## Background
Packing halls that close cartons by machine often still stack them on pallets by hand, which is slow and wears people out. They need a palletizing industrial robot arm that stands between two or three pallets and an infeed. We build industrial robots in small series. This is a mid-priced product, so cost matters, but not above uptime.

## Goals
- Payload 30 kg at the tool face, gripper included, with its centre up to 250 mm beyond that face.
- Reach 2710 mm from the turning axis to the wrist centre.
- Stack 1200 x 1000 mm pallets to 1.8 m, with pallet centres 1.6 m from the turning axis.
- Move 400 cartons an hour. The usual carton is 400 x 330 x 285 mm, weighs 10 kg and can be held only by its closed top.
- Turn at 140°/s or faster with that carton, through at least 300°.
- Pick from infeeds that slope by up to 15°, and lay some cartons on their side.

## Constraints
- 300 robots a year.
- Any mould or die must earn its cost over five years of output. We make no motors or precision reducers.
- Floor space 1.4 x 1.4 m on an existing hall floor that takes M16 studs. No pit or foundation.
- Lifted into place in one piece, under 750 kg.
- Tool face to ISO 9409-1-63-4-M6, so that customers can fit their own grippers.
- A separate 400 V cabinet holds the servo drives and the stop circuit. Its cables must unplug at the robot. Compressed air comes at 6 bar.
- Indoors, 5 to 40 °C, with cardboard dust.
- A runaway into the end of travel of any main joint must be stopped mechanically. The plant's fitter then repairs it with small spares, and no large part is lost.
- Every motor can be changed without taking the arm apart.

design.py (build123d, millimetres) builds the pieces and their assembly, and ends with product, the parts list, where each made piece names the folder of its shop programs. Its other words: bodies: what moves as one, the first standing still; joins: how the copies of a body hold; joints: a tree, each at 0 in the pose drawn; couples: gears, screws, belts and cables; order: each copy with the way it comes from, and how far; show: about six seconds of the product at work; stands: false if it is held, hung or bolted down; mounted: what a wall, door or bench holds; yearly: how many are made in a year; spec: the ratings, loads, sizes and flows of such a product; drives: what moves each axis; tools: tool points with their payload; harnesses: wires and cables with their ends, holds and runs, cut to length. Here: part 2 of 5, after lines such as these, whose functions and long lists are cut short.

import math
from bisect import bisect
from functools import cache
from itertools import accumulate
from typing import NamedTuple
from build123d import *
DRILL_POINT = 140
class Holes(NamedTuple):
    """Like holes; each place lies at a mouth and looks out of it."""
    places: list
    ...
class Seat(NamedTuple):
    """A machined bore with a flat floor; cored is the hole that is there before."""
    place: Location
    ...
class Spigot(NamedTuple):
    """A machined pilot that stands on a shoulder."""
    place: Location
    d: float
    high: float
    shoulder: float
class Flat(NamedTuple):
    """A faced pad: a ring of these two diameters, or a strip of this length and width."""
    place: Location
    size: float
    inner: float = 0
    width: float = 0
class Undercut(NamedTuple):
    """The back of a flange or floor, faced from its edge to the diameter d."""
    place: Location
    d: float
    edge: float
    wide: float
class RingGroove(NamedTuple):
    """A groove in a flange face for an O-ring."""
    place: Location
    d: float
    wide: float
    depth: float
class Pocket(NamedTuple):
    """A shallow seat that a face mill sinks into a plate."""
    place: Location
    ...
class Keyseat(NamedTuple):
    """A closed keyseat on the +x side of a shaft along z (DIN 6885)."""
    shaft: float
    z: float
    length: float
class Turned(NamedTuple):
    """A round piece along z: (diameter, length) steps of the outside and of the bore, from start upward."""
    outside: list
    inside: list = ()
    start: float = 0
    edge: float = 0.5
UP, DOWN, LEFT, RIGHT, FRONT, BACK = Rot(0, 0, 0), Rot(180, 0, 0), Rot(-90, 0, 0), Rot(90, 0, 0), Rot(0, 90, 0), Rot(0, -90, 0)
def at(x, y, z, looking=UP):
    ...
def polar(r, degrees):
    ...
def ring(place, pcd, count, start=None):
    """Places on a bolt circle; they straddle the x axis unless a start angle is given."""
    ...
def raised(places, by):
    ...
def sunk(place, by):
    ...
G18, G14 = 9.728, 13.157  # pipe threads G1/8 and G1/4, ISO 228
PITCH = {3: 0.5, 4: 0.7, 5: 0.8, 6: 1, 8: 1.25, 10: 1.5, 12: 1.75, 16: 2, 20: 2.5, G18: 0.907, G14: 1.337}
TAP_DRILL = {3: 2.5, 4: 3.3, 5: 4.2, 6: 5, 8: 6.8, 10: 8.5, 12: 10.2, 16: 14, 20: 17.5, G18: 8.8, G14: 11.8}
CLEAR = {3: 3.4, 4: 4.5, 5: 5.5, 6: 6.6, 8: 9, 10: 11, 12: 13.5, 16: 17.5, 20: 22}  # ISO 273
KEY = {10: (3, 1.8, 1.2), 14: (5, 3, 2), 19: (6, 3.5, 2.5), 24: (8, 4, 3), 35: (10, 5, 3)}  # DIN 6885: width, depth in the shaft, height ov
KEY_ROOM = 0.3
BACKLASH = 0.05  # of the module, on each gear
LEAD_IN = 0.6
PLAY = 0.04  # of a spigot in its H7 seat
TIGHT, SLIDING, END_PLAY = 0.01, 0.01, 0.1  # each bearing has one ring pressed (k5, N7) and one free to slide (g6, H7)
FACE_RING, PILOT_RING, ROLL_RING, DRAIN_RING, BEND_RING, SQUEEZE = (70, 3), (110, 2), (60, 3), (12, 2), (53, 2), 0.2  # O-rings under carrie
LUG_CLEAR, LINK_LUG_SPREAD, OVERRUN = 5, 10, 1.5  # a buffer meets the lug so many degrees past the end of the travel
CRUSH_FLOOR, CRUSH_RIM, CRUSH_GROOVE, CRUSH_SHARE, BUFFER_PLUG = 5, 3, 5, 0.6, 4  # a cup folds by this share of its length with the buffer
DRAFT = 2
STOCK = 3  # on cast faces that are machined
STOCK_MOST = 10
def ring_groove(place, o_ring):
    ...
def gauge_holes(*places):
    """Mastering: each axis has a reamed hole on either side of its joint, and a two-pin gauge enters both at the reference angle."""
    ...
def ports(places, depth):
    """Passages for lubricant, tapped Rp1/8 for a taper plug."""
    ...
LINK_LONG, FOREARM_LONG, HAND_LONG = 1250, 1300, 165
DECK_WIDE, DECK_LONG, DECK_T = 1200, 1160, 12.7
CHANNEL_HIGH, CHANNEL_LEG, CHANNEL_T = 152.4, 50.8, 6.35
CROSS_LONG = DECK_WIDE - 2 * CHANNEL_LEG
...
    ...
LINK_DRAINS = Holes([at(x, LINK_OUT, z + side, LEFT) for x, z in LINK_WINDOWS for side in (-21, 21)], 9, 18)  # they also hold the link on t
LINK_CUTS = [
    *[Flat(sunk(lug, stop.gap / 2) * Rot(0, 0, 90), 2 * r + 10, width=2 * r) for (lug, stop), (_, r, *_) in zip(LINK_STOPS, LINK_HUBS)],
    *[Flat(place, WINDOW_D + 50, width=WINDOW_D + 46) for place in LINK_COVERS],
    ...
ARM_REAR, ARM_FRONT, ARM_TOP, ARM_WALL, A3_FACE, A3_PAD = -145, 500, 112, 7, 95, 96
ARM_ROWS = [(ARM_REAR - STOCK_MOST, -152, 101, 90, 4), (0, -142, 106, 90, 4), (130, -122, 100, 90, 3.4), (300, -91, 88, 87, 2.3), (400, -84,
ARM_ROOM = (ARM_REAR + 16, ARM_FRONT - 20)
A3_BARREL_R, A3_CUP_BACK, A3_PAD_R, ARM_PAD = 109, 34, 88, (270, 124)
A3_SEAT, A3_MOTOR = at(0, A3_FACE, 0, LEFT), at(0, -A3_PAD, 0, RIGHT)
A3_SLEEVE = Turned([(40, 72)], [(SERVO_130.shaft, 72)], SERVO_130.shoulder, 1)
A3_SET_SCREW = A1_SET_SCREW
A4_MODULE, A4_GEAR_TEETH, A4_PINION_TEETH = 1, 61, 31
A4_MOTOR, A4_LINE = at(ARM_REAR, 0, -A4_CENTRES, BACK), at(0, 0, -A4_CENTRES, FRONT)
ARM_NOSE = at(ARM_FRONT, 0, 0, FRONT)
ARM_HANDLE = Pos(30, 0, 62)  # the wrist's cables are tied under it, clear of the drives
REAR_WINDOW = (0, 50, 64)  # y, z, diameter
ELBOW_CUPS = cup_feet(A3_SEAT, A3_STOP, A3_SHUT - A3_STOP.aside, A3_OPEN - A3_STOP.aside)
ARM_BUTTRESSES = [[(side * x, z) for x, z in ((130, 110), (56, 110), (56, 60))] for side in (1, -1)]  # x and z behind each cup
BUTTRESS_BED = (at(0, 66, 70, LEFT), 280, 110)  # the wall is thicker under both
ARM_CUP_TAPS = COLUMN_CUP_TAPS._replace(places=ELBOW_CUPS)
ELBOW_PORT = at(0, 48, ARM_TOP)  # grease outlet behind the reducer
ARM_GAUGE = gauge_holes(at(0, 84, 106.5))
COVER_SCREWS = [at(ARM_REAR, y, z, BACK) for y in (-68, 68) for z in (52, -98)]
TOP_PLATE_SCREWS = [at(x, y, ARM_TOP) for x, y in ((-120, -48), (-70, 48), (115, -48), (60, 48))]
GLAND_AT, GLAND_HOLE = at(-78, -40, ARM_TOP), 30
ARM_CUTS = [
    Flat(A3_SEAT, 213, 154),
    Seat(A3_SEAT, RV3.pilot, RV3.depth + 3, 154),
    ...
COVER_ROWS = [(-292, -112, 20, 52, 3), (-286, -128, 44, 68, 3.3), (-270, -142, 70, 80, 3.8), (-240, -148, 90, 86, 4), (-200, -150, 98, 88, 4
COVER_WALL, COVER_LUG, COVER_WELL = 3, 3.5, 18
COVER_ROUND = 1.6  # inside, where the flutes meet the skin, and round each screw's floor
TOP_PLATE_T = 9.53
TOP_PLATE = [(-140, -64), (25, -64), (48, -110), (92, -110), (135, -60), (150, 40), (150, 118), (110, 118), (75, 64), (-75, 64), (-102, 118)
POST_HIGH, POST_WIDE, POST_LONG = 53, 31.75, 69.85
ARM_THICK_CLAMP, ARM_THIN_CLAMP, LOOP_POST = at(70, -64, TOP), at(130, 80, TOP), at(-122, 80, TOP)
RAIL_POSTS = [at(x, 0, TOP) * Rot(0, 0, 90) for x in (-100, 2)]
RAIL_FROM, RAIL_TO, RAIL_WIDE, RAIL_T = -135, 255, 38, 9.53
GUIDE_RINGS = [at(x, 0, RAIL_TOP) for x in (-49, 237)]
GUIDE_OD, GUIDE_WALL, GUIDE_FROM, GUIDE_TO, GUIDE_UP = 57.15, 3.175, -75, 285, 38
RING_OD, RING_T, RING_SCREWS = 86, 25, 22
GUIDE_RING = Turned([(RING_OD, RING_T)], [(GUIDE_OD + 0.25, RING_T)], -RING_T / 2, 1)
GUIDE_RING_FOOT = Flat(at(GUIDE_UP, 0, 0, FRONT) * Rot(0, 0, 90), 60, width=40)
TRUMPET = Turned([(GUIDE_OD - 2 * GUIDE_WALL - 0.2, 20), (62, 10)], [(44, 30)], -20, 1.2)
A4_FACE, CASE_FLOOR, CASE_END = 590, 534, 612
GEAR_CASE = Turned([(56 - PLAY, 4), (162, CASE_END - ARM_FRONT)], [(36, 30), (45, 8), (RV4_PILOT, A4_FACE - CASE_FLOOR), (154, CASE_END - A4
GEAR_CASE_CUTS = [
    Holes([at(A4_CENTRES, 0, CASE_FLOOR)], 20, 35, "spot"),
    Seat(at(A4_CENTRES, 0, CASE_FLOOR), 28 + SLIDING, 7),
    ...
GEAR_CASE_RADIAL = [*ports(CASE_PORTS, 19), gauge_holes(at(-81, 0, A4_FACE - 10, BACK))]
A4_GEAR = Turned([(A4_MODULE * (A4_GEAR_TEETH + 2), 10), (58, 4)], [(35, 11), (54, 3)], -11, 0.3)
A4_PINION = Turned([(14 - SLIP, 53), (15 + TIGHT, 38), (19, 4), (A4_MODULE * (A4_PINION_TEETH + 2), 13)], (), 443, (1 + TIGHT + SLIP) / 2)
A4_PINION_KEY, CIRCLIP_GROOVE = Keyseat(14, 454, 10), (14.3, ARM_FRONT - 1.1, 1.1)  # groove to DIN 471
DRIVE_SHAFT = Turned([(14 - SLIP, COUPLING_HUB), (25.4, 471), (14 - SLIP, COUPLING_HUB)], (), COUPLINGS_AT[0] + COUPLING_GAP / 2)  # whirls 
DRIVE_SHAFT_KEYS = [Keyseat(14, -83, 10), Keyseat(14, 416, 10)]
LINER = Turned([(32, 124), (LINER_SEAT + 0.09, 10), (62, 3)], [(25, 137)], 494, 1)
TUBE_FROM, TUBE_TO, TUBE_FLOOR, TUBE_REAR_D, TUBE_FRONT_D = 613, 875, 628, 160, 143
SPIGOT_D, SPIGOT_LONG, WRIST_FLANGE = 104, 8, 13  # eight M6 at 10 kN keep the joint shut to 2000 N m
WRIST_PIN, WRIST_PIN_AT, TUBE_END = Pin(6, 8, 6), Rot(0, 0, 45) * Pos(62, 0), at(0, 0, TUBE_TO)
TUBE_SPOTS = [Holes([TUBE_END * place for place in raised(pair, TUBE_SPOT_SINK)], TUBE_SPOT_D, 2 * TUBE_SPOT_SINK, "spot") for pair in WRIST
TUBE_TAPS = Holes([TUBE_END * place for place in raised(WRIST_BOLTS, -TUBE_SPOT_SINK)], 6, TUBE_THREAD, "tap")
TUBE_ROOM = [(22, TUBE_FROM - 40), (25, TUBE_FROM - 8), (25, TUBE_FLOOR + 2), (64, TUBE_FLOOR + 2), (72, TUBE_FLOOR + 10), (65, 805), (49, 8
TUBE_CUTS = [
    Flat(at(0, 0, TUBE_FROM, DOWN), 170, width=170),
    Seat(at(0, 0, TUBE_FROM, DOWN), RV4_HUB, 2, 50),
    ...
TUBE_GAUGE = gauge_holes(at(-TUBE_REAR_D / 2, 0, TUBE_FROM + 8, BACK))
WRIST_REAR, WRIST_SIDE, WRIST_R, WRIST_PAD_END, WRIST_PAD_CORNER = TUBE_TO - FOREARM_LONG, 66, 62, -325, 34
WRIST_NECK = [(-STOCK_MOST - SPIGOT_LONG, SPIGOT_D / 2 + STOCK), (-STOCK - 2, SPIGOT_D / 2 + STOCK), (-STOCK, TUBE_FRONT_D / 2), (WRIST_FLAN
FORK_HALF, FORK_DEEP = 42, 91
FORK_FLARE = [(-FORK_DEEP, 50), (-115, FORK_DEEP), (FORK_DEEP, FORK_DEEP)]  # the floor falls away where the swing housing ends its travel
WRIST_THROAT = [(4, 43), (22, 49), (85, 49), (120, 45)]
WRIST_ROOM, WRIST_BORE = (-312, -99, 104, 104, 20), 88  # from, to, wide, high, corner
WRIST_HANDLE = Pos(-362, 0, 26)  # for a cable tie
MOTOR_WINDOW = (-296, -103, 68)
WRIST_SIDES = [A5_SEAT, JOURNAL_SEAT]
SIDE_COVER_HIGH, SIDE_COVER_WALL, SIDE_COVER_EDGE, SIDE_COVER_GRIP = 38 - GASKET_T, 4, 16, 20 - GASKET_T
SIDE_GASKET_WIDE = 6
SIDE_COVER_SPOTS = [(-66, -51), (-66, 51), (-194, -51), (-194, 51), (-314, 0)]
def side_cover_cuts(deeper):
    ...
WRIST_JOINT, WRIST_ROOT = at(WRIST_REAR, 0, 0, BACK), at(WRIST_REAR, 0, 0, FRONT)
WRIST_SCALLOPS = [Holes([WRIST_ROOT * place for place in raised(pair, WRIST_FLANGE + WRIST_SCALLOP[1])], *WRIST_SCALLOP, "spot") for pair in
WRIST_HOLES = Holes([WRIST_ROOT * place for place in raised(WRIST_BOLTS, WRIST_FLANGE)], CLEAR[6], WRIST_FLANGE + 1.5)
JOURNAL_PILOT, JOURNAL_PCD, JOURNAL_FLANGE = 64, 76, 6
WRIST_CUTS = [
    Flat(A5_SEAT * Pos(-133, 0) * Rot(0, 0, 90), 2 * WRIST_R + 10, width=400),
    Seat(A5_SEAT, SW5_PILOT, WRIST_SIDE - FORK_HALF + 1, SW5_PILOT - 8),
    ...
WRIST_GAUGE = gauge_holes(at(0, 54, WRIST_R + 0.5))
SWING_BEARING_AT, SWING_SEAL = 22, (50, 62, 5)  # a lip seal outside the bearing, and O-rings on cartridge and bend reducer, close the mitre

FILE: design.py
PULLEY_AT, CARTRIDGE_PCD, CARTRIDGE_FLOOR = 81, 50, 66
SWING_HALF, SWING_R, A6_FACE, SWING_ROOM = 40, 45, 125, 28
SWING_NECK = [(0, 20), (37, 20), (38, 70), (40, 82), (50.5, 93), (50.5, 106), (SW6_OD / 2, 111), (SW6_OD / 2, A6_FACE + STOCK_MOST), (0, A6_FACE + STOCK_MOST)]
A6_SEAT = at(A6_FACE, 0, 0, FRONT)
SW6_BOLTS = ring(UP, SW6_PCD, 12)
FLANGE_CASE_BOLTS, BRACKET_BOLTS = SW6_BOLTS[::3] + SW6_BOLTS[2::3], SW6_BOLTS[1::3]  # eight hold the reducer, four the hose bracket
BEND_GROOVE = ring_groove(at(0, 2 - SWING_HALF, 0, RIGHT), BEND_RING)
SWING_CUTS = [
    Flat(at(0, SWING_HALF, 0, LEFT) * Rot(0, 0, 90), 96, width=92),
    Seat(at(0, SWING_HALF, 0, LEFT), 2 * SWING_ROOM, SWING_HALF + SWING_ROOM + BEND_RING_T, 0, False),
    Seat(at(0, SWING_HALF, 0, LEFT), 62 - 2 * TIGHT, SWING_HALF - SWING_BEARING_AT, 2 * SWING_ROOM),
    Flat(at(0, -SWING_HALF, 0, RIGHT) * Rot(0, 0, 90), 96, width=92),
    Seat(at(0, -SWING_HALF, 0, RIGHT), 63, 2),
    BEND_GROOVE,
    Holes(ring(at(0, 2 - SWING_HALF, 0, RIGHT), SW5_OUT_PCD, 8), CLEAR[8], 11),
    Flat(A6_SEAT, SW6_OD + 6, width=SW6_OD + 6),
    Seat(A6_SEAT, SW6_BODY, SW6_DEPTH + 0.5, 54),
    Seat(sunk(A6_SEAT, SW6_DEPTH + 0.5), 60, A6_FACE - SW6_DEPTH - 0.5 - CARTRIDGE_FLOOR, 34),
    Seat(at(CARTRIDGE_FLOOR, 0, 0, FRONT), 40, 47, 34),
    Holes([A6_SEAT * bolt for bolt in SW6_BOLTS], 4, 12, "tap"),
]
CARTRIDGE_TAPS = Holes(ring(at(CARTRIDGE_FLOOR, 0, 0, FRONT), CARTRIDGE_PCD, 4), 4, 12, "tap")
SWING_PORTS = [at(0, -6, SWING_R), at(0, -6, -SWING_R, DOWN)]  # the mitre gears run in fluid grease: in and out
SWING_RADIAL = [*ports(SWING_PORTS, 19), gauge_holes(at(0, 18, SWING_R - 0.5), at(A6_FACE - 6, 0, SW6_OD / 2))]
INPUT_HUB = Turned([(24, 4), (48, 9)], [(14, 10), (SW6_END, 3)], -SW6_IN - 10)  # screwed to the wave generator, keyed on the bevel shaft
INPUT_HUB_HOLES = Holes(ring(at(0, 0, -SW6_IN - 6, DOWN), SW6_IN_PCD, 6), CLEAR[3], 6.5)
# The flange's face is ISO 9409-1-63-4-M6.
TOOL_PCD, TOOL_BACK, TOOL_SINK = 63, HAND_LONG - A6_FACE - SW6_OUT + 3, 4.5
TOOL_FLANGE = Turned([(80, TOOL_BACK)], (), -TOOL_BACK)
TOOL_RECESSES = [Seat(UP, 40, 6), Seat(at(0, 0, -TOOL_BACK, DOWN), SW6_HUB, 3), Seat(at(0, 0, 3 - TOOL_BACK, DOWN), 38, 2)]
TOOL_SCREWS, TOOL_DOWEL = ring(UP, TOOL_PCD, 4, 0), [Rot(0, 0, 135) * Pos(TOOL_PCD / 2, 0)]
TOOL_PIN = WRIST_PIN  # the recess centres the tool, so its dowel is a diamond pin that only clocks it
FLANGE_SCREWS = [place for k, place in enumerate(ring(UP, SW6_OUT_PCD, 12, 0)) if k % 3]  # eight M4 at 6 kN keep the joint shut to 560 N m
TOOL_FLANGE_CUTS = [Holes(FLANGE_SCREWS, 7.5, TOOL_SINK, "spot"), Holes(FLANGE_SCREWS, CLEAR[4], TOOL_BACK - 2.5), Holes(TOOL_SCREWS, 6, 13.5, "tap"), Holes(TOOL_DOWEL, TOOL_PIN.d, TOOL_PIN.shank, "ream")]
FLANGE_GAUGE = gauge_holes(Rot(0, 0, 45) * at(40, 0, -10.5, FRONT))

# ---------------------------------------------------------------- hose bracket and gripper
BRACKET_T, BRACKET_BEND, BRACKET_OUT, BRACKET_HALF, BRACKET_R, BRACKET_HIGH = 6.35, 8, 107, 54, 66, 71
MAST_T, MAST = 9.53, [(-48, 19), (-36, 216), (36, 216), (100, 38), (100, 19)]  # across, above the foot; it comes off for the wrist cover
MAST_FACE = BRACKET_OUT + BRACKET_T + MAST_T
MAST_SCREWS = [at(x, MAST_FACE, 60, LEFT) for x in (-30, 30)]
BRACKET = at(A6_FACE + SW6_FLANGE + BRACKET_T, 0, 0, BACK)
BRACKET_CLAMP = at(0, MAST_FACE, 176, LEFT)
EJECTOR_AT, EJECTOR_SIZE = at(40, MAST_FACE, 37, LEFT), (90, 32, 26)
EJECTOR_SCREWS = [EJECTOR_AT * Pos(x, 0) for x in (-12, 12)]
HUB_LONG, HUB_D, PORT_Z, SWIVEL_Z, SWIVEL_LONG, SWIVEL_OD = 52, 80, 41, 21, 32, 116
# The swivel ring runs on the hub in a bearing of its own, 0.2 clear of it. A screwed retainer shuts the outer ring in, and a loose pin keeps it from turning.
GRIPPER_HUB = Turned([(40 - PLAY, 4), (75 - SLIDING, 10 + END_PLAY), (HUB_D - 0.4, HUB_LONG - 10 - END_PLAY)], (), -4)
HUB_GROOVES = [(75.5, SWIVEL_Z - 8, 3.4), (75, SWIVEL_Z - 3, 6), (75.5, SWIVEL_Z + 4.6, 3.4)]  # two rotary seals and the vacuum channel
HUB_PORTS = [Rot(0, 0, 45 + 90 * k) * at(HUB_D / 2, 0, PORT_Z, FRONT) for k in range(4)]
HUB_CUTS = [Holes(raised(TOOL_SCREWS, HUB_LONG), CLEAR[6], HUB_LONG + 0.5), Holes([at(0, 0, HUB_LONG)], TAP_DRILL[G18], 38), Holes([at(0, 0, HUB_LONG)], G18, 7.5, "tap"), Holes([TOOL_DOWEL[0] * DOWN], TOOL_PIN.d, TOOL_PIN.head + 2, "ream")]
HUB_RADIAL = [Holes(HUB_PORTS, G18, 8, "tap"), Holes(HUB_PORTS, 6, 37), Holes([Rot(0, 0, 45) * at(HUB_D / 2, 0, SWIVEL_Z, FRONT)], 5, 37)]
SWIVEL = Turned([(SWIVEL_OD, SWIVEL_LONG)], [(95 - 2 * TIGHT, 10), (88, 1.5), (HUB_D, SWIVEL_LONG - 11.5)], END_PLAY, 0.8)
SWIVEL_PIN_TURN = 60
SWIVEL_PIN = Pos(*polar(56, SWIVEL_PIN_TURN), BRACKET.position.X - HAND_LONG)
SWIVEL_PORT = at(0, SWIVEL_OD / 2 - 1, SWIVEL_Z, LEFT)
RETAINER_BORE, RETAINER_T, RETAINER_SCREWS, SWIVEL_NOTCH = 90, 1.9, ring(at(0, 0, SWIVEL.start, DOWN), 105, 4, 75), 11
SWIVEL_CUTS = [
    Seat(at(SWIVEL_PIN.position.X, SWIVEL_PIN.position.Y, SWIVEL.start, DOWN), SWIVEL_NOTCH, 18, 0, False),
    Holes(RETAINER_SCREWS, 3, 7, "tap"),
    Holes(raised([SWIVEL_PORT], 1), 16, 1, "spot"),
    Holes([SWIVEL_PORT], G18, 8, "tap"),
    Holes([SWIVEL_PORT], 6, 18),
]
SPACER_LONG = 35
SPACER_D, SPACER_WALL = 9.525, 2  # tube and wall
SPIDER_T, SPIDER_ARM, SPIDER_HUB, CUP_R = 15.88, 30, 96, 120
CUP_D, CUP_HIGH, CUP_THREAD = 80, 38, 9.5  # 60 high when free; the vacuum draws the folds together
CUPS = [Rot(0, 0, 45 + 90 * k) * Pos(CUP_R, 0, HUB_LONG) * Rot(0, 0, 90) for k in range(4)]
CARTON = (400, 330, 285)


# ================================================================ features
def spun(points, place=UP, mode=Mode.ADD, smooth=()):
    """Revolves the outline (radius, height) about the z of place; smooth is a run of its points that one curve joins."""
    with BuildSketch(Plane(place * Plane.XZ.location)) as outline:
        with BuildLine():
            if smooth:
                Spline(*smooth)
                Polyline(*points[points.index(smooth[-1]):], *points[:points.index(smooth[0]) + 1])
            else:
                Polyline(*points, close=True)
        make_face()
    revolve(outline.sketch.faces(), Axis(place.position, place.z_axis.direction), mode=mode)


def closed(points):
    """An outline (radius, height) taken to the axis at both ends."""
    return [(0, points[0][1])] * bool(points[0][0]) + list(points) + [(0, points[-1][1])] * bool(points[-1][0])


def rod(d, z0, z1, place=UP, mode=Mode.ADD, draft=0):
    """A cylinder along the z of place; with draft it narrows from z0 to z1."""
    spun(closed([(d / 2, z0), (d / 2 - abs(z1 - z0) * math.tan(math.radians(draft)), z1)]), place, mode)


def block(x, y, z, place=UP, mode=Mode.ADD):
    """A box between three pairs of coordinates."""
    with Locations(place * Pos(sum(x) / 2, sum(y) / 2, sum(z) / 2)):
        Box(*(abs(b - a) for a, b in (x, y, z)), mode=mode)


def prism(outline, place, high, draft=0, mode=Mode.ADD):
    extrude((place * outline).faces(), high, dir=place.z_axis.direction, taper=draft, mode=mode)


def rounded(points, radius):
    with BuildSketch() as outline:
        with BuildLine():
            Polyline(*points, close=True)
        make_face()
        fillet(outline.vertices(), radius)
    face = outline.sketch.face()
    return face if face.normal_at().Z > 0 else -face


def oblong(length, width, radius):
    with BuildSketch() as outline:
        RectangleRounded(length, width, radius) if 2 * radius < width else SlotOverall(length, width)
    return outline.sketch.face()


def gable(place, length, width):
    """Trims the stock on a face that stands across the parting to a ridge, so that both mould halves draw."""
    rise = width / 2 * math.tan(math.radians(1.1))
    with BuildSketch(Plane(place * Plane.YZ.location)) as wedge:
        Polygon((-width / 2, STOCK - 1), (0, STOCK - 1 + rise), (width / 2, STOCK - 1), (width / 2, 2 * STOCK_MOST), (-width / 2, 2 * STOCK_MOST), align=None)
    extrude(wedge.sketch.faces(), length / 2, both=True, mode=Mode.SUBTRACT)


def stop_lug(place, stop, root):
    """The link arm's lug, a drafted wedge with radial flanks. It rises from root below place and crosses the gap; a plinth joins it to the hub."""
    grow, spread = root * math.tan(math.radians(DRAFT)), math.radians(LINK_LUG_SPREAD)
    flank = [(x, x * math.tan(spread) + grow / math.cos(spread)) for x in (stop.inner - grow, stop.outer + grow)]
    plinth = [(0.7 * stop.inner, 0.45 * stop.inner), (stop.outer - 6, flank[1][1] + 2)]
    for half, high in ((flank, root + stop.gap / 2), (plinth, root - stop.gap / 2 - 1.5)):
        prism(rounded([(x, -y) for x, y in half] + half[::-1], 8), sunk(place, root), high, DRAFT)


def buttresses(feet, backs, stop, seat):
    """The lugs behind the cups rise from the parting, spread along the reducer's barrel on both sides, and clear its flange."""
    for side, foot, back in zip((-1, 1), feet, backs):
        root, half = foot * Pos(0, -side * foot.position.Y / math.cos(math.radians(DRAFT))), stop.cup / 2
        flank = spots([root * Pos(-half - 29, 0, 14), root * Pos(-half - 5, 0), root * Pos(half + 9, 0)], "XZ")
        prism(rounded([(x, -z) for x, z in flank + back], 8), LEFT, seat.position.Y + stop.gap - LUG_CLEAR, DRAFT)
    rod(2 * stop.inner, STOCK, stop.gap, seat, Mode.SUBTRACT, -DRAFT)


def contour(steps, start, edge, side):
    """(radius, height) along steps, with a chamfer on each outer corner; side is 1 for a shaft, -1 for a bore."""
    points, z = [], start
    for k, (d, length) in enumerate(steps):
        before = side * (d - steps[k - 1][0]) / 2 if k else math.inf
        after = side * (d - steps[k + 1][0]) / 2 if k + 1 < len(steps) else math.inf
        points += [(d / 2 - side * edge, z), (d / 2, z + edge)] if before > edge - 0.01 else [(d / 2, z)]
        z += length
        points += [(d / 2, z - edge), (d / 2 - side * edge, z)] if after > edge - 0.01 else [(d / 2, z)]
    return [p for k, p in enumerate(points) if not k or math.dist(p, points[k - 1]) > 0.01]


def turned(piece, place=UP):
    outside = contour(piece.outside, piece.start, piece.edge, 1)
    spun(outside + contour(piece.inside, piece.start, piece.edge, -1)[::-1] if piece.inside else closed(outside), place)


def groove(d, z, width):
    spun([(d / 2, z), (d, z), (d, z + width), (d / 2, z + width)], mode=Mode.SUBTRACT)


def point_of(d, angle=DRILL_POINT):
    return d / 2 / math.tan(math.radians(angle / 2))


def pilot_of(holes):
    """Diameter and full depth of the drill that makes or starts these holes."""
    if holes.kind == "tap":
        return TAP_DRILL[holes.d], holes.depth + 2 * PITCH[holes.d]
    return (holes.d - 0.2, holes.depth + 0.5) if holes.kind == "ream" else (holes.d, holes.depth)


def cutters(cut):
    """What a flat, seat, spigot, undercut, groove, pocket, keyseat or set of holes takes away."""
    with BuildPart() as cutter:
        if isinstance(cut, Holes):
            d, depth = pilot_of(cut)
            pilot = [(d / 2, -cut.depth), (d / 2, -depth)] * (d != cut.d)
            spun(closed([(cut.d / 2, 0.5), (cut.d / 2, -cut.depth)] + pilot + [(0, -depth - point_of(d, cut.point))] * (cut.kind != "spot")))
        elif isinstance(cut, Seat):
            r = cut.d / 2
            spun(closed([(r, -cut.depth)] + ([(r, -LEAD_IN), (r + LEAD_IN, 0)] if cut.fit and cut.lead else [(r, 0)])), cut.place)
        elif isinstance(cut, Spigot):
            r = cut.d / 2
            spun([(r, 0), (cut.shoulder / 2, 0), (cut.shoulder / 2, cut.high + 1), (r - LEAD_IN - 1, cut.high + 1), (r, cut.high - LEAD_IN)], cut.place)
        elif isinstance(cut, Undercut):
            spun([(cut.d / 2, 0), (cut.edge / 2, 0), (cut.edge / 2, -cut.wide), (cut.d / 2, -cut.wide)], cut.place)
        elif isinstance(cut, RingGroove):
            spun([(cut.d / 2, 0), (cut.d / 2 + cut.wide, 0), (cut.d / 2 + cut.wide, -cut.depth), (cut.d / 2, -cut.depth)], cut.place)
        elif isinstance(cut, Pocket):
            prism(oblong(cut.length, cut.width, cut.corner), cut.place * DOWN, cut.depth)
        elif isinstance(cut, Keyseat):
            width, depth, _ = KEY[cut.shaft]
            prism(oblong(cut.length, width, width), at(cut.shaft / 2 - depth, 0, cut.z, FRONT), depth + 1)
        elif cut.width:
            block((-cut.size / 2, cut.size / 2), (-cut.width / 2, cut.width / 2), (0, STOCK_MOST), cut.place)
        else:
            rod(cut.size, 0, STOCK_MOST, cut.place)
    return [place * cutter.part for place in cut.places] if isinstance(cut, Holes) else [cutter.part]


def machined(*features):
    for cut in sorted(features, key=lambda cut: isinstance(cut, Holes)):
        add(cutters(cut), mode=Mode.SUBTRACT, clean=False)


def keyway(bore, z0, z1):
    width, _, over = KEY[bore]
    block((0, bore / 2 + over + KEY_ROOM), (-width / 2, width / 2), (z0, z1), mode=Mode.SUBTRACT)


def fitted_key(shaft, z0, z1):
    width, _, over = KEY[shaft]
    prism(oblong(z1 - z0, width, width), at(0, 0, (z0 + z1) / 2, FRONT), shaft / 2 + over)


def end_of(piece):
    return piece.start + sum(length for _, length in piece.outside)


def half_tooth(module, teeth, r, backlash):
    """Half the angle that a 20 degree involute tooth spans at radius r."""
    pitch, pressure = module * teeth / 2, math.radians(20)
    roll = math.acos(min(1, pitch * math.cos(pressure) / r))
    return math.degrees((math.pi * module / 2 - backlash) / (2 * pitch) + math.tan(pressure) - pressure - math.tan(roll) + roll)


def tooth_gaps(module, teeth, z0, z1):
    """Cuts spur teeth, one of them on +x."""
    pitch = module * teeth / 2
    root, start, tip = pitch - 1.25 * module, max(pitch - module, pitch * math.cos(math.radians(20))), pitch + 1.1 * module
    flank = [(r, half_tooth(module, teeth, r, BACKLASH * module)) for r in (root, start, pitch, tip)]
    near, far = [polar(r, a) for r, a in flank], [polar(r, 360 / teeth - a) for r, a in flank]
    with BuildSketch() as gap:
        with BuildLine():
            Polyline(near[1], near[0], far[0], far[1])
            ThreePointArc(*far[1:])
            Line(far[3], near[3])
            ThreePointArc(*near[1:])
        make_face()
    extrude([at(0, 0, z0) * Rot(0, 0, 360 * k / teeth) * gap.sketch.face() for k in range(teeth)], z1 - z0, dir=(0, 0, 1), mode=Mode.SUBTRACT)


def section(x, z0, z1, half, n, mid):
    """A superellipse across x: z0 to z1 on the parting at y = mid, half to each side of it, both sides drafted."""
    middle, reach, edges = (z0 + z1) / 2, (z1 - z0) / 2, []
    lean = half * math.tan(math.radians(DRAFT))
    turns = [k * math.pi / 400 for k in range(401)]
    rise = [math.sin(t) ** (2 / n) if 0 < k < 400 else 0 for k, t in enumerate(turns)]
    for high in (half, -half):
        fine = [Vector(x, mid + high * r, middle + (reach - lean * r) * math.copysign(abs(math.cos(t)) ** (2 / n), math.cos(t))) for t, r in zip(turns, rise)]
        run = [0, *accumulate((b - a).length for a, b in zip(fine, fine[1:]))]
        spots = [(bisect(run, s := run[-1] * k / 12) - 1, s) for k in range(1, 12)]
        points = [fine[0], *(fine[i] + (fine[i + 1] - fine[i]) * ((s - run[i]) / (run[i + 1] - run[i])) for i, s in spots), fine[-1]]
        ways = [Vector(0, way * high, -lean).normalized() * (run[-1] / 12) for way in (1, -1)]
        edges.append(Edge.make_spline(points, ways, parameters=list(range(13)), scale=False))
    return Wire(edges)


def row_at(rows, x):
    """The row at x, on curves that pass through the given rows and never overshoot them."""
    rates = [[(v - u) / (b[0] - a[0]) for u, v in zip(a, b)] for a, b in zip(rows, rows[1:])]
    slopes = [rates[0], *([2 * p * q / (p + q) if p * q > 0 else 0 for p, q in zip(a, b)] for a, b in zip(rates, rates[1:])), rates[-1]]
    k = min(max(bisect([row[0] for row in rows], x) - 1, 0), len(rows) - 2)
    h = rows[k + 1][0] - rows[k][0]
    t = (x - rows[k][0]) / h
    return [(1 + 2 * t) * (1 - t) ** 2 * a + t * (1 - t) ** 2 * h * p + t * t * (3 - 2 * t) * b + t * t * (t - 1) * h * q for a, b, p, q in zip(rows[k], rows[k + 1], slopes[k], slopes[k + 1])]


def skin(rows, wall=0, span=None, mid=0, count=16, crowd=1):
    """A smooth solid along x through rows; with wall, the room inside it. crowd draws the sections toward the start."""
    x0, x1 = span or (rows[0][0], rows[-1][0])
    cuts = [row_at(rows, x0 + (x1 - x0) * (k / (count - 1)) ** crowd) for k in range(count)]
    return Solid.make_loft([section(x, z0 + wall, z1 - wall, half - wall, n, mid) for x, z0, z1, half, n in cuts])


def finished(pattern, cores, cuts):
    """A casting: its pattern less its cores, then machined."""
    with BuildPart() as casting:
        add(pattern)
        for core in cores:
            add(core, mode=Mode.SUBTRACT)
        machined(*cuts)
    return casting.part


def spots(places, axes="XY"):
    return [tuple(getattr(place.position, axis) for axis in axes) for place in places]


def through(points, d, thick):
    """Holes tapped through a plate."""
    return Holes([at(x, y, thick) for x, y in points], d, thick, "tap")


def pierced(points, d):
    with Locations(*points):
        Circle(d / 2, mode=Mode.SUBTRACT)


# ================================================================ platform
DECK_TAPS = [through(spots([SUPPLY_CLIP]), 6, DECK_T), through(LIFTING_SPOTS, LIFTING_THREAD, DECK_T)]


def deck_blank():
    with BuildPart() as plate:
        with BuildSketch():
            RectangleRounded(DECK_WIDE, DECK_LONG, 6)
            pierced(spots(BASE_BOLTS), CLEAR[20])
            pierced(spots(BASE_DOWELS), BASE_PIN.d)
            for taps in DECK_TAPS:
                pierced(spots(taps.places), taps.d)
        extrude(amount=DECK_T)
    return plate.part


def make_deck_plate():
    with BuildPart() as plate:
        add(deck_blank())
        machined(DECK_SEAT)
    return plate.part


def make_robot_pad():
    with BuildPart() as pad:
        with BuildSketch():
            RectangleRounded(PAD_SIDE, PAD_SIDE, 15)
            pierced(spots(BASE_BOLTS), 20)
            pierced(spots(BASE_DOWELS), BASE_PIN.d)
        extrude(amount=PAD_T)
    return pad.part


def channel(length):
    """Along z, its back on y = 0 and its legs toward +y."""
    with BuildPart() as beam:
        with BuildSketch():
            Rectangle(CHANNEL_HIGH, CHANNEL_LEG, align=(Align.CENTER, Align.MIN))
            with Locations((0, CHANNEL_T)):
                Rectangle(CHANNEL_HIGH - 2 * CHANNEL_T, CHANNEL_LEG, align=(Align.CENTER, Align.MIN), mode=Mode.SUBTRACT)
        extrude(amount=length / 2, both=True)
    return beam.part


ANCHOR_HOLES = Holes([at(CHANNEL_HIGH / 2, CHANNEL_LEG - ANCHOR_IN, side * ANCHOR_SPAN / 2, FRONT) for side in (-1, 1)], CLEAR[16], CHANNEL_T + 1)


def make_side_channel():
    with BuildPart() as beam:
        add(channel(DECK_LONG))
        machined(ANCHOR_HOLES)
    return beam.part


def make_cross_channel():
    return channel(CROSS_LONG)


def make_foot():
    with BuildPart() as foot:
        with BuildSketch():
            RectangleRounded(FOOT_LONG, FOOT_WIDE, 8)
            pierced([(FOOT_WIDE / 2 - ANCHOR_IN, 0)], CLEAR[20])
        extrude(amount=FOOT_T)
    return foot.part


# ================================================================ base
@cache
def base_pattern():
    with BuildPart() as base:
        prism(oblong(FOOT_SIDE, FOOT_SIDE, FOOT_CORNER), at(0, 0, -STOCK), FOOT_HIGH + STOCK, 3)
        fillet(base.faces().sort_by(Axis.Z)[-1].edges(), 7)
        spun(closed(BASE_FLARE), smooth=BASE_FLARE[1:-1])
        prism(oblong(DUCT_WIDE, 130, 12), at(0, DUCT_FACE + 5 - 65, -STOCK), DUCT_HIGH + STOCK, 1.2)
        for bolt in BASE_BOLTS:
            rod(62, -20, STOCK, bolt, draft=15)
    return base.part


@cache
def base_core():
    with BuildPart() as core:
        spun(closed(BASE_ROOM))
        prism(oblong(ARCH_WIDE, 160, 12), at(0, DUCT_FACE - 45, -STOCK), ARCH_ROOF + STOCK, DRAFT)
        prism(oblong(DUCT_WIDE, 28, 3), at(0, DUCT_FACE - 10, -STOCK), ARCH_SILL + STOCK, DRAFT, Mode.SUBTRACT)
    return core.part


def make_base():
    return finished(base_pattern(), [base_core()], [*BASE_CUTS, JACK_THREADS, *BASE_RADIAL])


BOX_RIM = at(0, 0, BOX_LONG + STOCK, DOWN)


@cache
def junction_box_pattern():
    with BuildPart() as box:
        prism(oblong(BOX_WIDE, BOX_HIGH, BOX_CORNER), BOX_RIM, BOX_LONG + 2 * STOCK, 1.5)
    return box.part


def box_mouth():
    x, y = BOX_WIDE / 2 - BOX_WALL, BOX_HIGH / 2 - BOX_WALL
    half = [(x, y - BOX_POST), (x - BOX_POST, y), (BOX_POST - x, y), (-x, y - BOX_POST)]
    return rounded(half + [(-u, -v) for u, v in half], 14)


@cache
def junction_box_core():
    inside = box_mouth()
    with BuildPart() as core:
        prism(inside, BOX_RIM, BOX_LONG + STOCK - BOX_FLOOR, 1.5)
        fillet(core.faces().sort_by(Axis.Z)[0].edges(), 2.5)
        prism(inside, BOX_RIM * DOWN, 60, 3)
        prism(oblong(*BOX_WINDOW[:2], 15), at(0, BOX_WINDOW[2], BOX_FLOOR + 1, DOWN), 40, 3)
    return core.part


def make_junction_box():
    return finished(junction_box_pattern(), [junction_box_core()], [*BOX_CUTS, BOX_DRAIN])


def make_box_gasket():
    with BuildPart() as gasket:
        with BuildSketch():
            RectangleRounded(BOX_WIDE, BOX_HIGH, BOX_CORNER)
            add(box_mouth(), mode=Mode.SUBTRACT)
            pierced(spots(LID_SCREWS), CLEAR[6])
        extrude(amount=GASKET_T)
    return gasket.part


INTERFACE_TAPS = [through(spots(POWER_SCREWS), 4, LID_T), through(spots(DATA_SCREWS), 3, LID_T), through([EARTH_STUD], 6, LID_T)]

BOARD_POST_HOLES = Holes([at(x, y, LID_T) for x, y in spots(BOARD_POSTS)], CLEAR[3], LID_T)


def make_interface_plate():
    with BuildPart() as plate:
        with BuildSketch():
            RectangleRounded(BOX_WIDE, BOX_HIGH, BOX_CORNER)
            with Locations(POWER_SOCKET):
                RectangleRounded(*POWER_CUTOUT, 2, mode=Mode.SUBTRACT)
            pierced([DATA_SOCKET], DATA_CUTOUT)
            pierced(spots(LID_SCREWS), CLEAR[6])
            pierced(spots(BOARD_POSTS), CLEAR[3])
            for taps in INTERFACE_TAPS:
                pierced(spots(taps.places), taps.d)
        extrude(amount=LID_T)
    return plate.part


TIE_BAR_TAP = through([(0, 0)], 8, TIE_BAR[2])


def make_tie_bar():
    with BuildPart() as bar:
        with BuildSketch():
            RectangleRounded(*TIE_BAR[:2], 4)
            pierced([(place.position.X, 0) for place in BOX_SCREWS[::2]], CLEAR[8])
            pierced([(0, 0)], TIE_BAR_TAP.d)
        extrude(amount=TIE_BAR[2])
    return bar.part


def make_encoder_board():
    with BuildPart() as board:
        with BuildSketch():
            Rectangle(BOARD_LONG, BOARD_WIDE)
            pierced(BOARD_HOLES, 3.2)
            pierced(CELL_HOLES, 2.64)
        extrude(amount=BOARD_T)
    return board.part


def plain(piece, *cuts):
    with BuildPart() as part:
        turned(piece)
        machined(*cuts)
    return part.part


def make_stop_pin():
    return plain(STOP_PIN)


def make_stop_bush():
    return plain(STOP_BUSH, STOP_SET_SCREW)


def make_cable_tube():
    with BuildPart() as sleeve:
        turned(CABLE_TUBE)
        groove(*TUBE_GROOVE)
    return sleeve.part


# ================================================================ rotating column
def web_half(looking):
    flip = -1 if looking is LEFT else 1
    with BuildPart() as web:
        prism(rounded([(x, flip * z) for x, z in WEB], 24), looking, WEB_HALF, 4)
        fillet(web.faces().sort_by(looking.z_axis)[-1].edges(), WEB_EDGE)
        prism(rounded([(x, flip * z) for x, z in WEB_WINDOW], 20), looking, WEB_HALF + 1, -4, Mode.SUBTRACT)
    return web.part


def ear(a, b, width, high):
    """A drafted rib from the parting up to the places a and b, which lie on one face."""
    run = (a.inverse() * b).position
    prism(oblong(run.length + width, width, width), a * Pos(run.X / 2, run.Y / 2, -high) * Rot(0, 0, math.degrees(math.atan2(run.Y, run.X))), high + STOCK, DRAFT)


def ring_flat(reach):
    block((-120, 120), (-reach - 40, -reach), (RING_UNDER - 20, RING_TOP), mode=Mode.SUBTRACT)


@cache
def column_pattern():
    with BuildPart() as column:
        spun(A1_BOSS, at(-A1_CENTRES, 0, 0))
        gable(A1_MOTOR, 180, 180)
        spun(closed(RING_OUTSIDE))
        ring_flat(RING_FLAT)
        spun(closed(DOG_BOSS), DOG_SEAT)
        gable(A1_SEAT, 440, 400)
        add([web_half(LEFT), web_half(RIGHT)])
        add(BACK * skin(PEDESTAL, count=8))
        add(BACK * skin(HEEL, count=8))
        spun(A2_BARREL, sunk(A2_SEAT, A2_FACE))
        ear(at(-4, A2_FACE, 578, LEFT), HOSE_PLATE_SCREWS[1], 44, A2_FACE)
        ear(*(place * Pos(34, 0) for place in HOSE_PLATE_SCREWS), 50, A2_FACE)
        buttresses(SHOULDER_CUPS, COLUMN_BUTTRESSES, A2_STOP, A2_SEAT)
        fillet(column.edges().sort_by_distance(BUTTRESS_ROOT)[0], BUTTRESS_BLEND)
        ear(*PANEL_SCREWS, 32, A2_PAD)
        rod(RV2.pilot - 2 * STOCK, STOCK + 1, -RV2.depth, A2_SEAT, Mode.SUBTRACT, DRAFT)
        rod(56, 1 - RV2.depth, -A2_FACE, A2_SEAT, Mode.SUBTRACT, 3)
        rod(56.4, STOCK + 1, -A2_PAD - 1, A2_MOTOR, Mode.SUBTRACT, 3)
    return column.part


@cache
def column_core():
    with BuildPart() as core:
        spun([(0, GEAR_ROOM[0][1] - 12), *GEAR_ROOM])
        ring_flat(RING_FLAT - RING_FLAT_WALL)
        spun(closed(DOG_BOSS), DOG_SEAT, Mode.SUBTRACT)
        spun(PINION_ROOM, at(-A1_CENTRES, 0, 0))
        add(BACK * skin(PEDESTAL, 14, (288, 392), count=6))
    return core.part


def make_column():
    return finished(column_pattern(), [column_core()], [*COLUMN_CUTS, COLUMN_GAUGES, COLUMN_CUP_TAPS])


def make_stop_dog():
    return plain(STOP_DOG, DOG_VENT)


def cup_shape(stop):
    """A crush cup's outside, the groove that starts its first fold, its bore and its screw hole."""
    outside = Turned([(stop.cup, stop.long - CRUSH_RIM), (stop.cup + 2 * CRUSH_RIM, CRUSH_RIM)])
    trigger = (stop.cup - 0.6 * stop.wall, stop.long - CRUSH_RIM - 2 * CRUSH_GROOVE, CRUSH_GROOVE)
    return outside, trigger, Seat(at(0, 0, stop.long), stop.cup - 2 * stop.wall, stop.long - CRUSH_FLOOR), Holes([DOWN], CLEAR[8], CRUSH_FLOOR + 1)


def crush_cup(stop):
    outside, trigger, *cuts = cup_shape(stop)
    with BuildPart() as cup:
        turned(outside)
        groove(*trigger)
        machined(*cuts)
    return cup.part


def make_shoulder_crush_cup():
    return crush_cup(A2_STOP)


def make_elbow_crush_cup():
    return crush_cup(A3_STOP)


CENTRE_GEAR_CUTS = [Holes(CENTRE_GEAR_SCREWS, CLEAR[6], 18.5), *[Seat(place, CENTRE_GEAR_WINDOWS[1], 16.5, 0, False) for place in CENTRE_GEAR_WINDOWS[0]]]


def make_centre_gear():
    with BuildPart() as gear:
        turned(CENTRE_GEAR)
        machined(*CENTRE_GEAR_CUTS)
        tooth_gaps(A1_MODULE, A1_GEAR_TEETH, CENTRE_GEAR.start, end_of(CENTRE_GEAR))
    return gear.part


def make_waist_pinion():
    with BuildPart() as pinion:
        turned(A1_PINION)
        keyway(SERVO_130.shaft, A1_PINION.start, end_of(A1_PINION))
        machined(A1_SET_SCREW)
        tooth_gaps(A1_MODULE, A1_PINION_TEETH, A1_PINION.start, end_of(A1_PINION))
    return pinion.part


def keyed_sleeve(piece, *cuts):
    with BuildPart() as sleeve:
        turned(piece)
        keyway(piece.inside[0][0], piece.start, end_of(piece))
        machined(*cuts)
    return sleeve.part


def make_shoulder_sleeve():
    return keyed_sleeve(A2_SLEEVE, A2_SET_SCREW)


def make_elbow_sleeve():
    return keyed_sleeve(A3_SLEEVE, A3_SET_SCREW)


def make_hose_plate():
    with BuildPart() as plate:
        with BuildSketch():
            add(rounded(HOSE_PLATE, 12))
            pierced(spots(HOSE_PLATE_SCREWS, "XZ"), CLEAR[8])
            for x, z, thread in (THICK_FITTING, THIN_FITTING):
                pierced([(x, z)], thread + 0.5)
        extrude(amount=HOSE_PLATE_T)
    return plate.part


PANEL_TAPS = [through(spots(VALVE_SCREWS + REGULATOR_SCREWS, "XZ"), 4, PANEL_T), through(spots([RISER_CLIP], "XZ"), 8, PANEL_T)]


def make_air_panel():
    with BuildPart() as panel:
        with BuildSketch():
            add(rounded(PANEL, 8))
            pierced(spots([*PANEL_SCREWS, WAIST_POST], "XZ"), CLEAR[8])
            for taps in PANEL_TAPS:
                pierced(spots(taps.places), taps.d)
        extrude(amount=PANEL_T)
    return panel.part


# ================================================================ link arm
@cache
def link_arm_pattern():
    with BuildPart() as link:
        add(skin(LINK_ROWS, mid=LINK_PARTING, count=21))
        for x, r, *_ in LINK_HUBS:
            rim = [(r - 1.5, LINK_OUT - 14), (r - 4.5, LINK_OUT - 4.5), (r - 11, LINK_OUT - 1)]
            spun(closed([(r - 10, LINK_IN - STOCK), (r - 2, LINK_IN + 6), (r, LINK_PARTING), *rim]), at(x, 0, 0, LEFT), smooth=rim)
        for cover in LINK_COVERS:
            rod(WINDOW_D + 2 * WINDOW_RIM + 4, -16, STOCK, cover, draft=5)
        for lug, stop in LINK_STOPS:
            stop_lug(lug, stop, LINK_PARTING - lug.position.Y)
        for place, clamp in [*((place, TWIN_CLAMP) for place in TWIN_CLAMPS), (LINK_THIN_CLAMP, THIN_CLAMP)]:
            prism(oblong(clamp.length + 6, CLAMP_WIDE + 6, 11), sunk(place, 44) * Rot(0, 0, 90), 44 + STOCK, 3)
    return link.part


@cache
def hub_core(k):
    x, _, pocket, cap, _ = LINK_HUBS[k]
    dish = [(pocket - 3, LINK_FLOOR + 2), (pocket, LINK_FLOOR + 5), (pocket + 2, CAP_LEDGE + STOCK), (cap + 1, CAP_LEDGE + STOCK), (cap + 4, LINK_OUT - 1), (cap + 2, LINK_OUT + 35)]
    with BuildPart() as core:
        spun(closed(dish), at(x, 0, 0, LEFT))
    return core.part


@cache
def link_arm_core():
    with BuildPart() as core:
        add(skin(LINK_ROWS, LINK_WALL, LINK_ROOM, LINK_PARTING))
        for x, _, pocket, cap, unit in LINK_HUBS:
            wall = [(unit.carrier / 2 + 12, LINK_IN), (pocket + 12, LINK_FLOOR), (pocket + 13, 192), (cap + 12, 212), (cap + 13, LINK_OUT)]
            spun(closed(wall), at(x, 0, 0, LEFT), Mode.SUBTRACT)
        for screw in clamp_screws(TWIN_CLAMPS, TWIN_CLAMP) + clamp_screws([LINK_THIN_CLAMP], THIN_CLAMP):
            rod(26, 0, -22, screw, Mode.SUBTRACT, 10)
        for lug, stop in LINK_STOPS:
            prism(oblong(stop.outer + 15, 0.7 * stop.outer, 20), lug * at((stop.outer + 15) / 2, 0, -stop.gap / 2, DOWN), 0.7 * stop.gap, 10, Mode.SUBTRACT)
        for cover in LINK_COVERS:
            rod(WINDOW_D + 2, -25, 40, cover, draft=3)
    return core.part


def make_link_arm():
    return finished(link_arm_pattern(), [link_arm_core(), hub_core(0), hub_core(1)], [*LINK_CUTS, LINK_DRAINS, LINK_GAUGES])


# Outside, bore and holes. At 106, 55 and 28 kN a screw the aluminium bears 105, 105 and 180 MPa, and friction holds twice the peak torque.
SHOULDER_PRESSURE_RING = (192, 132, Holes(ring(at(0, 0, PRESSURE_RING_T), RV2.out_pcd, CARRIER_BOLTS), CLEAR[RV2.out_screw], PRESSURE_RING_T))
ELBOW_PRESSURE_RING = (132, 84, Holes(ring(at(0, 0, PRESSURE_RING_T), RV3.out_pcd, CARRIER_BOLTS), CLEAR[RV3.out_screw], PRESSURE_RING_T))
BEND_PRESSURE_RING = (55, 25, Holes(ring(at(0, 0, BEND_RING_T), SW5_OUT_PCD, 8), CLEAR[8], BEND_RING_T))


def pressure_ring(outside, bore, holes):
    with BuildPart() as plate:
        with BuildSketch():
            Circle(outside / 2)
            pierced([(0, 0)], bore)
            pierced(spots(holes.places), holes.d)
        extrude(amount=holes.depth)
    return plate.part


def make_shoulder_pressure_ring():
    return pressure_ring(*SHOULDER_PRESSURE_RING)


def make_elbow_pressure_ring():
    return pressure_ring(*ELBOW_PRESSURE_RING)


def make_bend_pressure_ring():
    return pressure_ring(*BEND_PRESSURE_RING)


def hub_cap(radius):
    with BuildPart() as cap:
        with BuildSketch():
            Circle(radius)
            pierced(spots(ring(UP, 2 * radius - 14, 4)), CLEAR[5])
        extrude(amount=CAP_T)
    return cap.part


def make_shoulder_cap():
    return hub_cap(LINK_HUBS[0][3])


def make_elbow_cap():
    return hub_cap(LINK_HUBS[1][3])


def make_access_cover():
    with BuildPart() as cover:
        with BuildSketch():
            Circle(WINDOW_D / 2 + WINDOW_RIM)
            pierced(WINDOW_SCREW_SPOTS, CLEAR[5])
        extrude(amount=WINDOW_COVER_T)
    return cover.part


def clamp_half(clamp_length, high, screws, bores):
    with BuildPart() as half:
        with BuildSketch():
            RectangleRounded(CLAMP_WIDE, clamp_length, 6)
            pierced([(0, -screws / 2), (0, screws / 2)], CLEAR[6])
        extrude(amount=high)
        for y, d in bores:
            rod(d, -CLAMP_WIDE, CLAMP_WIDE, at(0, y, high, FRONT), Mode.SUBTRACT)
    return half.part


def twin_clamp_envelope():
    with BuildPart() as envelope:
        prism(oblong(CLAMP_WIDE, TWIN_CLAMP.length, 6), at(0, 0, TWIN_CLAMP.high, DOWN), TWIN_CLAMP.high, 1)
        fillet(envelope.faces().sort_by(Axis.Z)[0].edges(), 2)
    return envelope.part


def make_twin_clamp():
    """A shell that is open toward the hoses; its two walls and its rib grip them."""
    length, high, _, bores = TWIN_CLAMP
    screws = clamp_screws([UP], TWIN_CLAMP)
    with BuildPart() as room:
        prism(oblong(CLAMP_WIDE - 2 * CLAMP_WALL, length - 2 * CLAMP_WALL, 3), at(0, 0, high, DOWN), high - CLAMP_WALL, 1)
        prism(oblong(length + 4, 2.6, 1), Rot(0, 0, 90), high + 1, 0.8, Mode.SUBTRACT)
        for screw in screws:
            prism(oblong(24, 12.6, 99), screw * Pos(0, math.copysign(5.7, screw.position.Y)) * Rot(0, 0, 90), high + 1, 0.8, Mode.SUBTRACT)
    with BuildPart() as half:
        add(twin_clamp_envelope())
        add(room.part, mode=Mode.SUBTRACT)
        for screw in screws:
            rod(CLEAR[6], 0, high, screw, Mode.SUBTRACT, -0.8)
        for y, d in bores:
            rod(d, -CLAMP_WIDE, CLAMP_WIDE, at(0, y, high, FRONT), Mode.SUBTRACT)
    return half.part


def make_thick_clamp():
    return clamp_half(*THICK_CLAMP)


def make_thin_clamp():
    return clamp_half(*THIN_CLAMP)


def upper(places, clamp):
    """Where the second half of each clamp lies."""
    return [place * Pos(0, 0, 2 * clamp.high) * Rot(0, 180, 0) for place in places]


# ================================================================ arm
@cache
def arm_housing_pattern():
    with BuildPart() as arm:
        for looking, flip in ((LEFT, -1), (RIGHT, 1)):
            prism(oblong(ARM_PAD[0], 60, 8), looking * Pos(0, flip * (ARM_TOP + STOCK + 2 - 30)), ARM_PAD[1] / 2, DRAFT)
        add(skin(ARM_ROWS))
        gable(at(ARM_REAR, 0, 0, BACK), 400, 200)
        gable(ARM_NOSE, 200, 200)
        rod(2 * A3_BARREL_R, -A3_FACE, STOCK, A3_SEAT, draft=DRAFT)
        rod(2 * A3_PAD_R, -50, STOCK, A3_MOTOR, draft=DRAFT)
        buttresses(ELBOW_CUPS, ARM_BUTTRESSES, A3_STOP, A3_SEAT)
        rod(RV3.pilot - 2 * STOCK, STOCK + 1, -RV3.depth, A3_SEAT, Mode.SUBTRACT, DRAFT)
    return arm.part


@cache
def arm_housing_core():
    y, z, d = REAR_WINDOW
    with BuildPart() as core:
        add(skin(ARM_ROWS, ARM_WALL, ARM_ROOM))
        spun(closed([(88, A3_CUP_BACK), (93, A3_CUP_BACK + 5), (93, 58), (104, 66), (104, A3_FACE)]), LEFT, Mode.SUBTRACT)
        prism(oblong(*BUTTRESS_BED[1:], 25), BUTTRESS_BED[0], A3_FACE / 3, -30, Mode.SUBTRACT)
        rod(2 * A3_PAD_R - 6, 0, -24, A3_MOTOR, Mode.SUBTRACT, 10)
        rod(26, 0, -30, ELBOW_PORT, Mode.SUBTRACT, 3)
        for screw in TOP_PLATE_SCREWS:
            rod(26, 0, -26, screw, Mode.SUBTRACT, 5)
        tie_handle(ARM_HANDLE, 60)
        for place, across in ((A3_MOTOR, 104), (A4_MOTOR, 62), (at(ARM_REAR, y, z, BACK), d), (ARM_NOSE, 48)):
            core_print(across, place)
    return core.part


def tie_handle(place, span):
    """Leaves a handle that hangs from the roof of a cored room; place is the middle of its underside."""
    with BuildSketch() as loop:
        RectangleRounded(span + 24, 120, 16)
        RectangleRounded(span, 100, 6, mode=Mode.SUBTRACT)
    prism(loop.sketch.face(), place * at(0, 5, 60, RIGHT), 10, mode=Mode.SUBTRACT)


def core_print(d, place, inside=30):
    """A core's round print, which passes out through the wall at place."""
    spun([(0, -inside), (d / 2, -inside), (d / 2, 0), (d / 2 - 2, 45), (0, 48)], place)


def make_arm_housing():
    return finished(arm_housing_pattern(), [arm_housing_core()], [*ARM_CUTS, ARM_GAUGE, ARM_CUP_TAPS])


@cache
def rear_cover_envelope():
    with BuildPart() as envelope:
        add(skin(COVER_ROWS, crowd=1.8))
        for screw in COVER_SCREWS:
            screw_well(screw, COVER_WELL, COVER_LUG, COVER_ROUND)
    return envelope.part


def make_rear_cover():
    inner_rows = [(x + COVER_WALL * (x < ARM_REAR) + (x == ARM_REAR), *rest) for x, *rest in COVER_ROWS]
    with BuildPart() as room:
        add(skin(inner_rows, COVER_WALL, crowd=1.8))
        for screw in COVER_SCREWS:
            screw_well(screw, COVER_WELL + 2 * COVER_WALL, -2)
        on_skin = room.faces().filter_by(GeomType.BSPLINE).edges()
        fillet([edge for edge in on_skin if abs((edge @ 0.5).Y) > COVER_WALL and inner_rows[0][0] + 1 < (edge @ 0.5).X < ARM_REAR], COVER_ROUND)
    with BuildPart() as cover:
        add(rear_cover_envelope())
        add(room.part, mode=Mode.SUBTRACT)
        machined(Holes(raised(COVER_SCREWS, COVER_LUG), CLEAR[6], COVER_LUG + 1, "spot"))
    return cover.part


def screw_well(screw, d, floor, corner=0):
    """A flute down the cover's side to a screw."""
    with BuildPart() as well:
        prism(oblong(d + 60, d, d), screw * Pos(0, math.copysign(30, screw.position.Y), floor) * Rot(0, 0, 90), 160, -1)
        if corner:
            fillet(well.faces().sort_by(Axis.X)[-1].edges(), corner)
    add(well.part, mode=Mode.SUBTRACT)


TOP_PLATE_TAPS = through(spots(clamp_screws([ARM_THICK_CLAMP], THICK_CLAMP) + clamp_screws([ARM_THIN_CLAMP, LOOP_POST, *RAIL_POSTS], THIN_CLAMP)), 6, TOP_PLATE_T)
GUIDE_RING_SCREWS = [place * at(0, side * RING_SCREWS / 2, -RAIL_T, DOWN) for place in GUIDE_RINGS for side in (-1, 1)]
RAIL_HOLES = Holes([at(x, y, RAIL_T) for x, y in spots(clamp_screws(RAIL_POSTS, THIN_CLAMP) + GUIDE_RING_SCREWS)], CLEAR[6], RAIL_T)


def make_top_plate():
    with BuildPart() as plate:
        with BuildSketch():
            add(rounded(TOP_PLATE, 12))
            pierced(spots(TOP_PLATE_SCREWS), CLEAR[8])
            pierced(spots([GLAND_AT]), GLAND_HOLE)
            pierced(spots([ELBOW_PORT]), 14)
            pierced(spots(TOP_PLATE_TAPS.places), TOP_PLATE_TAPS.d)
        extrude(amount=TOP_PLATE_T)
    return plate.part


def make_post():
    with BuildPart() as post:
        with BuildSketch():
            Rectangle(POST_WIDE, POST_LONG)
            pierced(spots(clamp_screws([UP], THIN_CLAMP)), CLEAR[6])
        extrude(amount=POST_HIGH)
    return post.part


def make_rail():
    with BuildPart() as rail:
        with BuildSketch():
            with Locations(((RAIL_FROM + RAIL_TO) / 2, 0)):
                RectangleRounded(RAIL_TO - RAIL_FROM, RAIL_WIDE, 5)
            pierced(spots(RAIL_HOLES.places), RAIL_HOLES.d)
        extrude(amount=RAIL_T)
    return rail.part


GUIDE_RING_HOLES = [Holes([at(GUIDE_UP, side * RING_SCREWS / 2, 0, FRONT) for side in (-1, 1)], 6, 8, "tap"), Holes([at(-RING_OD / 2, 0, 0, BACK)], 8, 18, "tap")]


def make_guide_ring():
    with BuildPart() as collar:
        turned(GUIDE_RING)
        machined(GUIDE_RING_FOOT, *GUIDE_RING_HOLES)
    return collar.part


def make_guide_tube():
    with BuildPart() as tube:
        with BuildSketch(Plane.XY.offset(GUIDE_FROM)):
            Circle(GUIDE_OD / 2)
            Circle(GUIDE_OD / 2 - GUIDE_WALL, mode=Mode.SUBTRACT)
        extrude(amount=GUIDE_TO - GUIDE_FROM)
    return tube.part


def make_trumpet():
    return plain(TRUMPET)


# ================================================================ fourth axis and forearm
def make_gear_case():
    return plain(GEAR_CASE, *GEAR_CASE_CUTS, *GEAR_CASE_RADIAL)


ROLL_GEAR_HOLES = Holes(ring(at(0, 0, A4_GEAR.start, DOWN), RV4_IN_PCD, 6), CLEAR[4], 11.5)


def make_roll_gear():
    with BuildPart() as gear:
        turned(A4_GEAR)
        machined(ROLL_GEAR_HOLES)
        tooth_gaps(A4_MODULE, A4_GEAR_TEETH, A4_GEAR.start, end_of(A4_GEAR))
    return gear.part


def make_roll_pinion():
    with BuildPart() as pinion:
        turned(A4_PINION)
        groove(*CIRCLIP_GROOVE)
        machined(A4_PINION_KEY)
        tooth_gaps(A4_MODULE, A4_PINION_TEETH, CASE_FLOOR, end_of(A4_PINION))
    return pinion.part


def make_drive_shaft():
    return plain(DRIVE_SHAFT, *DRIVE_SHAFT_KEYS)


def make_liner():
    return plain(LINER)


@cache
def forearm_tube_pattern():
    with BuildPart() as tube:
        spun(closed([(TUBE_REAR_D / 2, TUBE_FROM - STOCK), (TUBE_FRONT_D / 2, TUBE_TO + STOCK)]))
    return tube.part


@cache
def forearm_tube_core():
    with BuildPart() as core:
        spun(closed(TUBE_ROOM))
    return core.part


def make_forearm_tube():
    return finished(forearm_tube_pattern(), [forearm_tube_core()], [*TUBE_CUTS, *TUBE_SPOTS, TUBE_TAPS, TUBE_GAUGE])


# ================================================================ wrist
def wrist_outline(inset=0):
    """The side of the wrist: round about the fifth axis, square with round corners at the rear."""
    r, end = WRIST_R - inset, WRIST_PAD_END + inset
    with BuildSketch() as outline:
        with BuildLine():
            FilletPolyline((0, r), (end, r), (end, -r), (0, -r), radius=WRIST_PAD_CORNER - inset)
            ThreePointArc((0, -r), (r, 0), (0, r))
        make_face()
    face = outline.sketch.face()
    return face if face.normal_at().Z > 0 else -face


@cache
def wrist_housing_pattern():
    with BuildPart() as wrist:
        for looking in (LEFT, RIGHT):
            prism(wrist_outline(-1.5), looking, WRIST_SIDE + STOCK, 1.3)
        spun(closed([(r, x) for x, r in WRIST_NECK]), WRIST_ROOT)
        gable(at(WRIST_REAR - SPIGOT_LONG, 0, 0, BACK), 150, 150)
    return wrist.part

@cache
def wrist_housing_core():
    x0, x1, wide, high, corner = WRIST_ROOM
    start, stop, window = MOTOR_WINDOW
    with BuildPart() as core:
        prism(oblong(high, wide, corner), at(x0, 0, 0, FRONT), x1 - x0)
        spun(closed([(r, x) for x, r in WRIST_THROAT]), WRIST_ROOT)
        tie_handle(WRIST_HANDLE, 30)
        core_print(WRIST_BORE, at(WRIST_REAR - SPIGOT_LONG, 0, 0, BACK), SPIGOT_LONG + 10)
        for side in WRIST_SIDES:
            prism(oblong(stop - start + 2, window + 2, 5), side * Pos((start + stop) / 2, 0, -25), 60, DRAFT)
    return core.part


@cache
def fork_core():
    with BuildPart() as core:
        for looking, bore in ((LEFT, JOURNAL_PILOT), (RIGHT, SW5_PILOT)):
            prism(rounded(FORK_FLARE + [(x, -z) for x, z in FORK_FLARE[::-1]], 10), looking, FORK_HALF, DRAFT)
            rod(bore - 5, 0, WRIST_SIDE + 30, looking, draft=1.2)
    return core.part


def make_wrist_housing():
    return finished(wrist_housing_pattern(), [wrist_housing_core(), fork_core()], [*WRIST_CUTS, *WRIST_SCALLOPS, WRIST_HOLES, WRIST_GAUGE])


def dome(outline, high, edge):
    with BuildPart() as body:
        prism(outline, at(0, 0, -STOCK), high + STOCK, DRAFT)
        fillet(body.faces().sort_by(Axis.Z)[-1].edges(), edge)
    return body.part


@cache
def side_cover_pattern(deeper):
    return dome(wrist_outline(), SIDE_COVER_HIGH + deeper, SIDE_COVER_EDGE)


SIDE_COVER_BOSSES = [Pos(x, y) * Rot(0, 0, math.copysign(90, y) if y else 180) * Pos(10, 0) for x, y in SIDE_COVER_SPOTS]
SIDE_COVER_BOSS = (36, 16, 8)


@cache
def side_cover_core(deeper):
    wall, high = SIDE_COVER_WALL, SIDE_COVER_HIGH + deeper
    with BuildPart() as core:
        add(dome(wrist_outline(wall), high - wall, SIDE_COVER_EDGE - wall))
        prism(wrist_outline(wall), at(0, 0, -STOCK, DOWN), 25, 3)
        for boss in raised(SIDE_COVER_BOSSES, -STOCK):
            for looking in (UP, DOWN):
                prism(oblong(*SIDE_COVER_BOSS), boss * looking, high + 1, -DRAFT, Mode.SUBTRACT)
    return core.part


def side_cover(deeper):
    return finished(side_cover_pattern(deeper), [side_cover_core(deeper)], side_cover_cuts(deeper))


def make_wrist_cover():
    return side_cover(0)


def make_bend_cover():
    return side_cover(BEND_RAISE)


def make_cover_gasket():
    with BuildSketch() as window:
        add(wrist_outline(SIDE_GASKET_WIDE))
        add([boss * oblong(*SIDE_COVER_BOSS) for boss in SIDE_COVER_BOSSES], mode=Mode.SUBTRACT)
    with BuildPart() as gasket:
        with BuildSketch():
            add(wrist_outline())
            add(window.sketch, mode=Mode.SUBTRACT)
            pierced(SIDE_COVER_SPOTS, CLEAR[5])
        extrude(amount=GASKET_T)
    return gasket.part
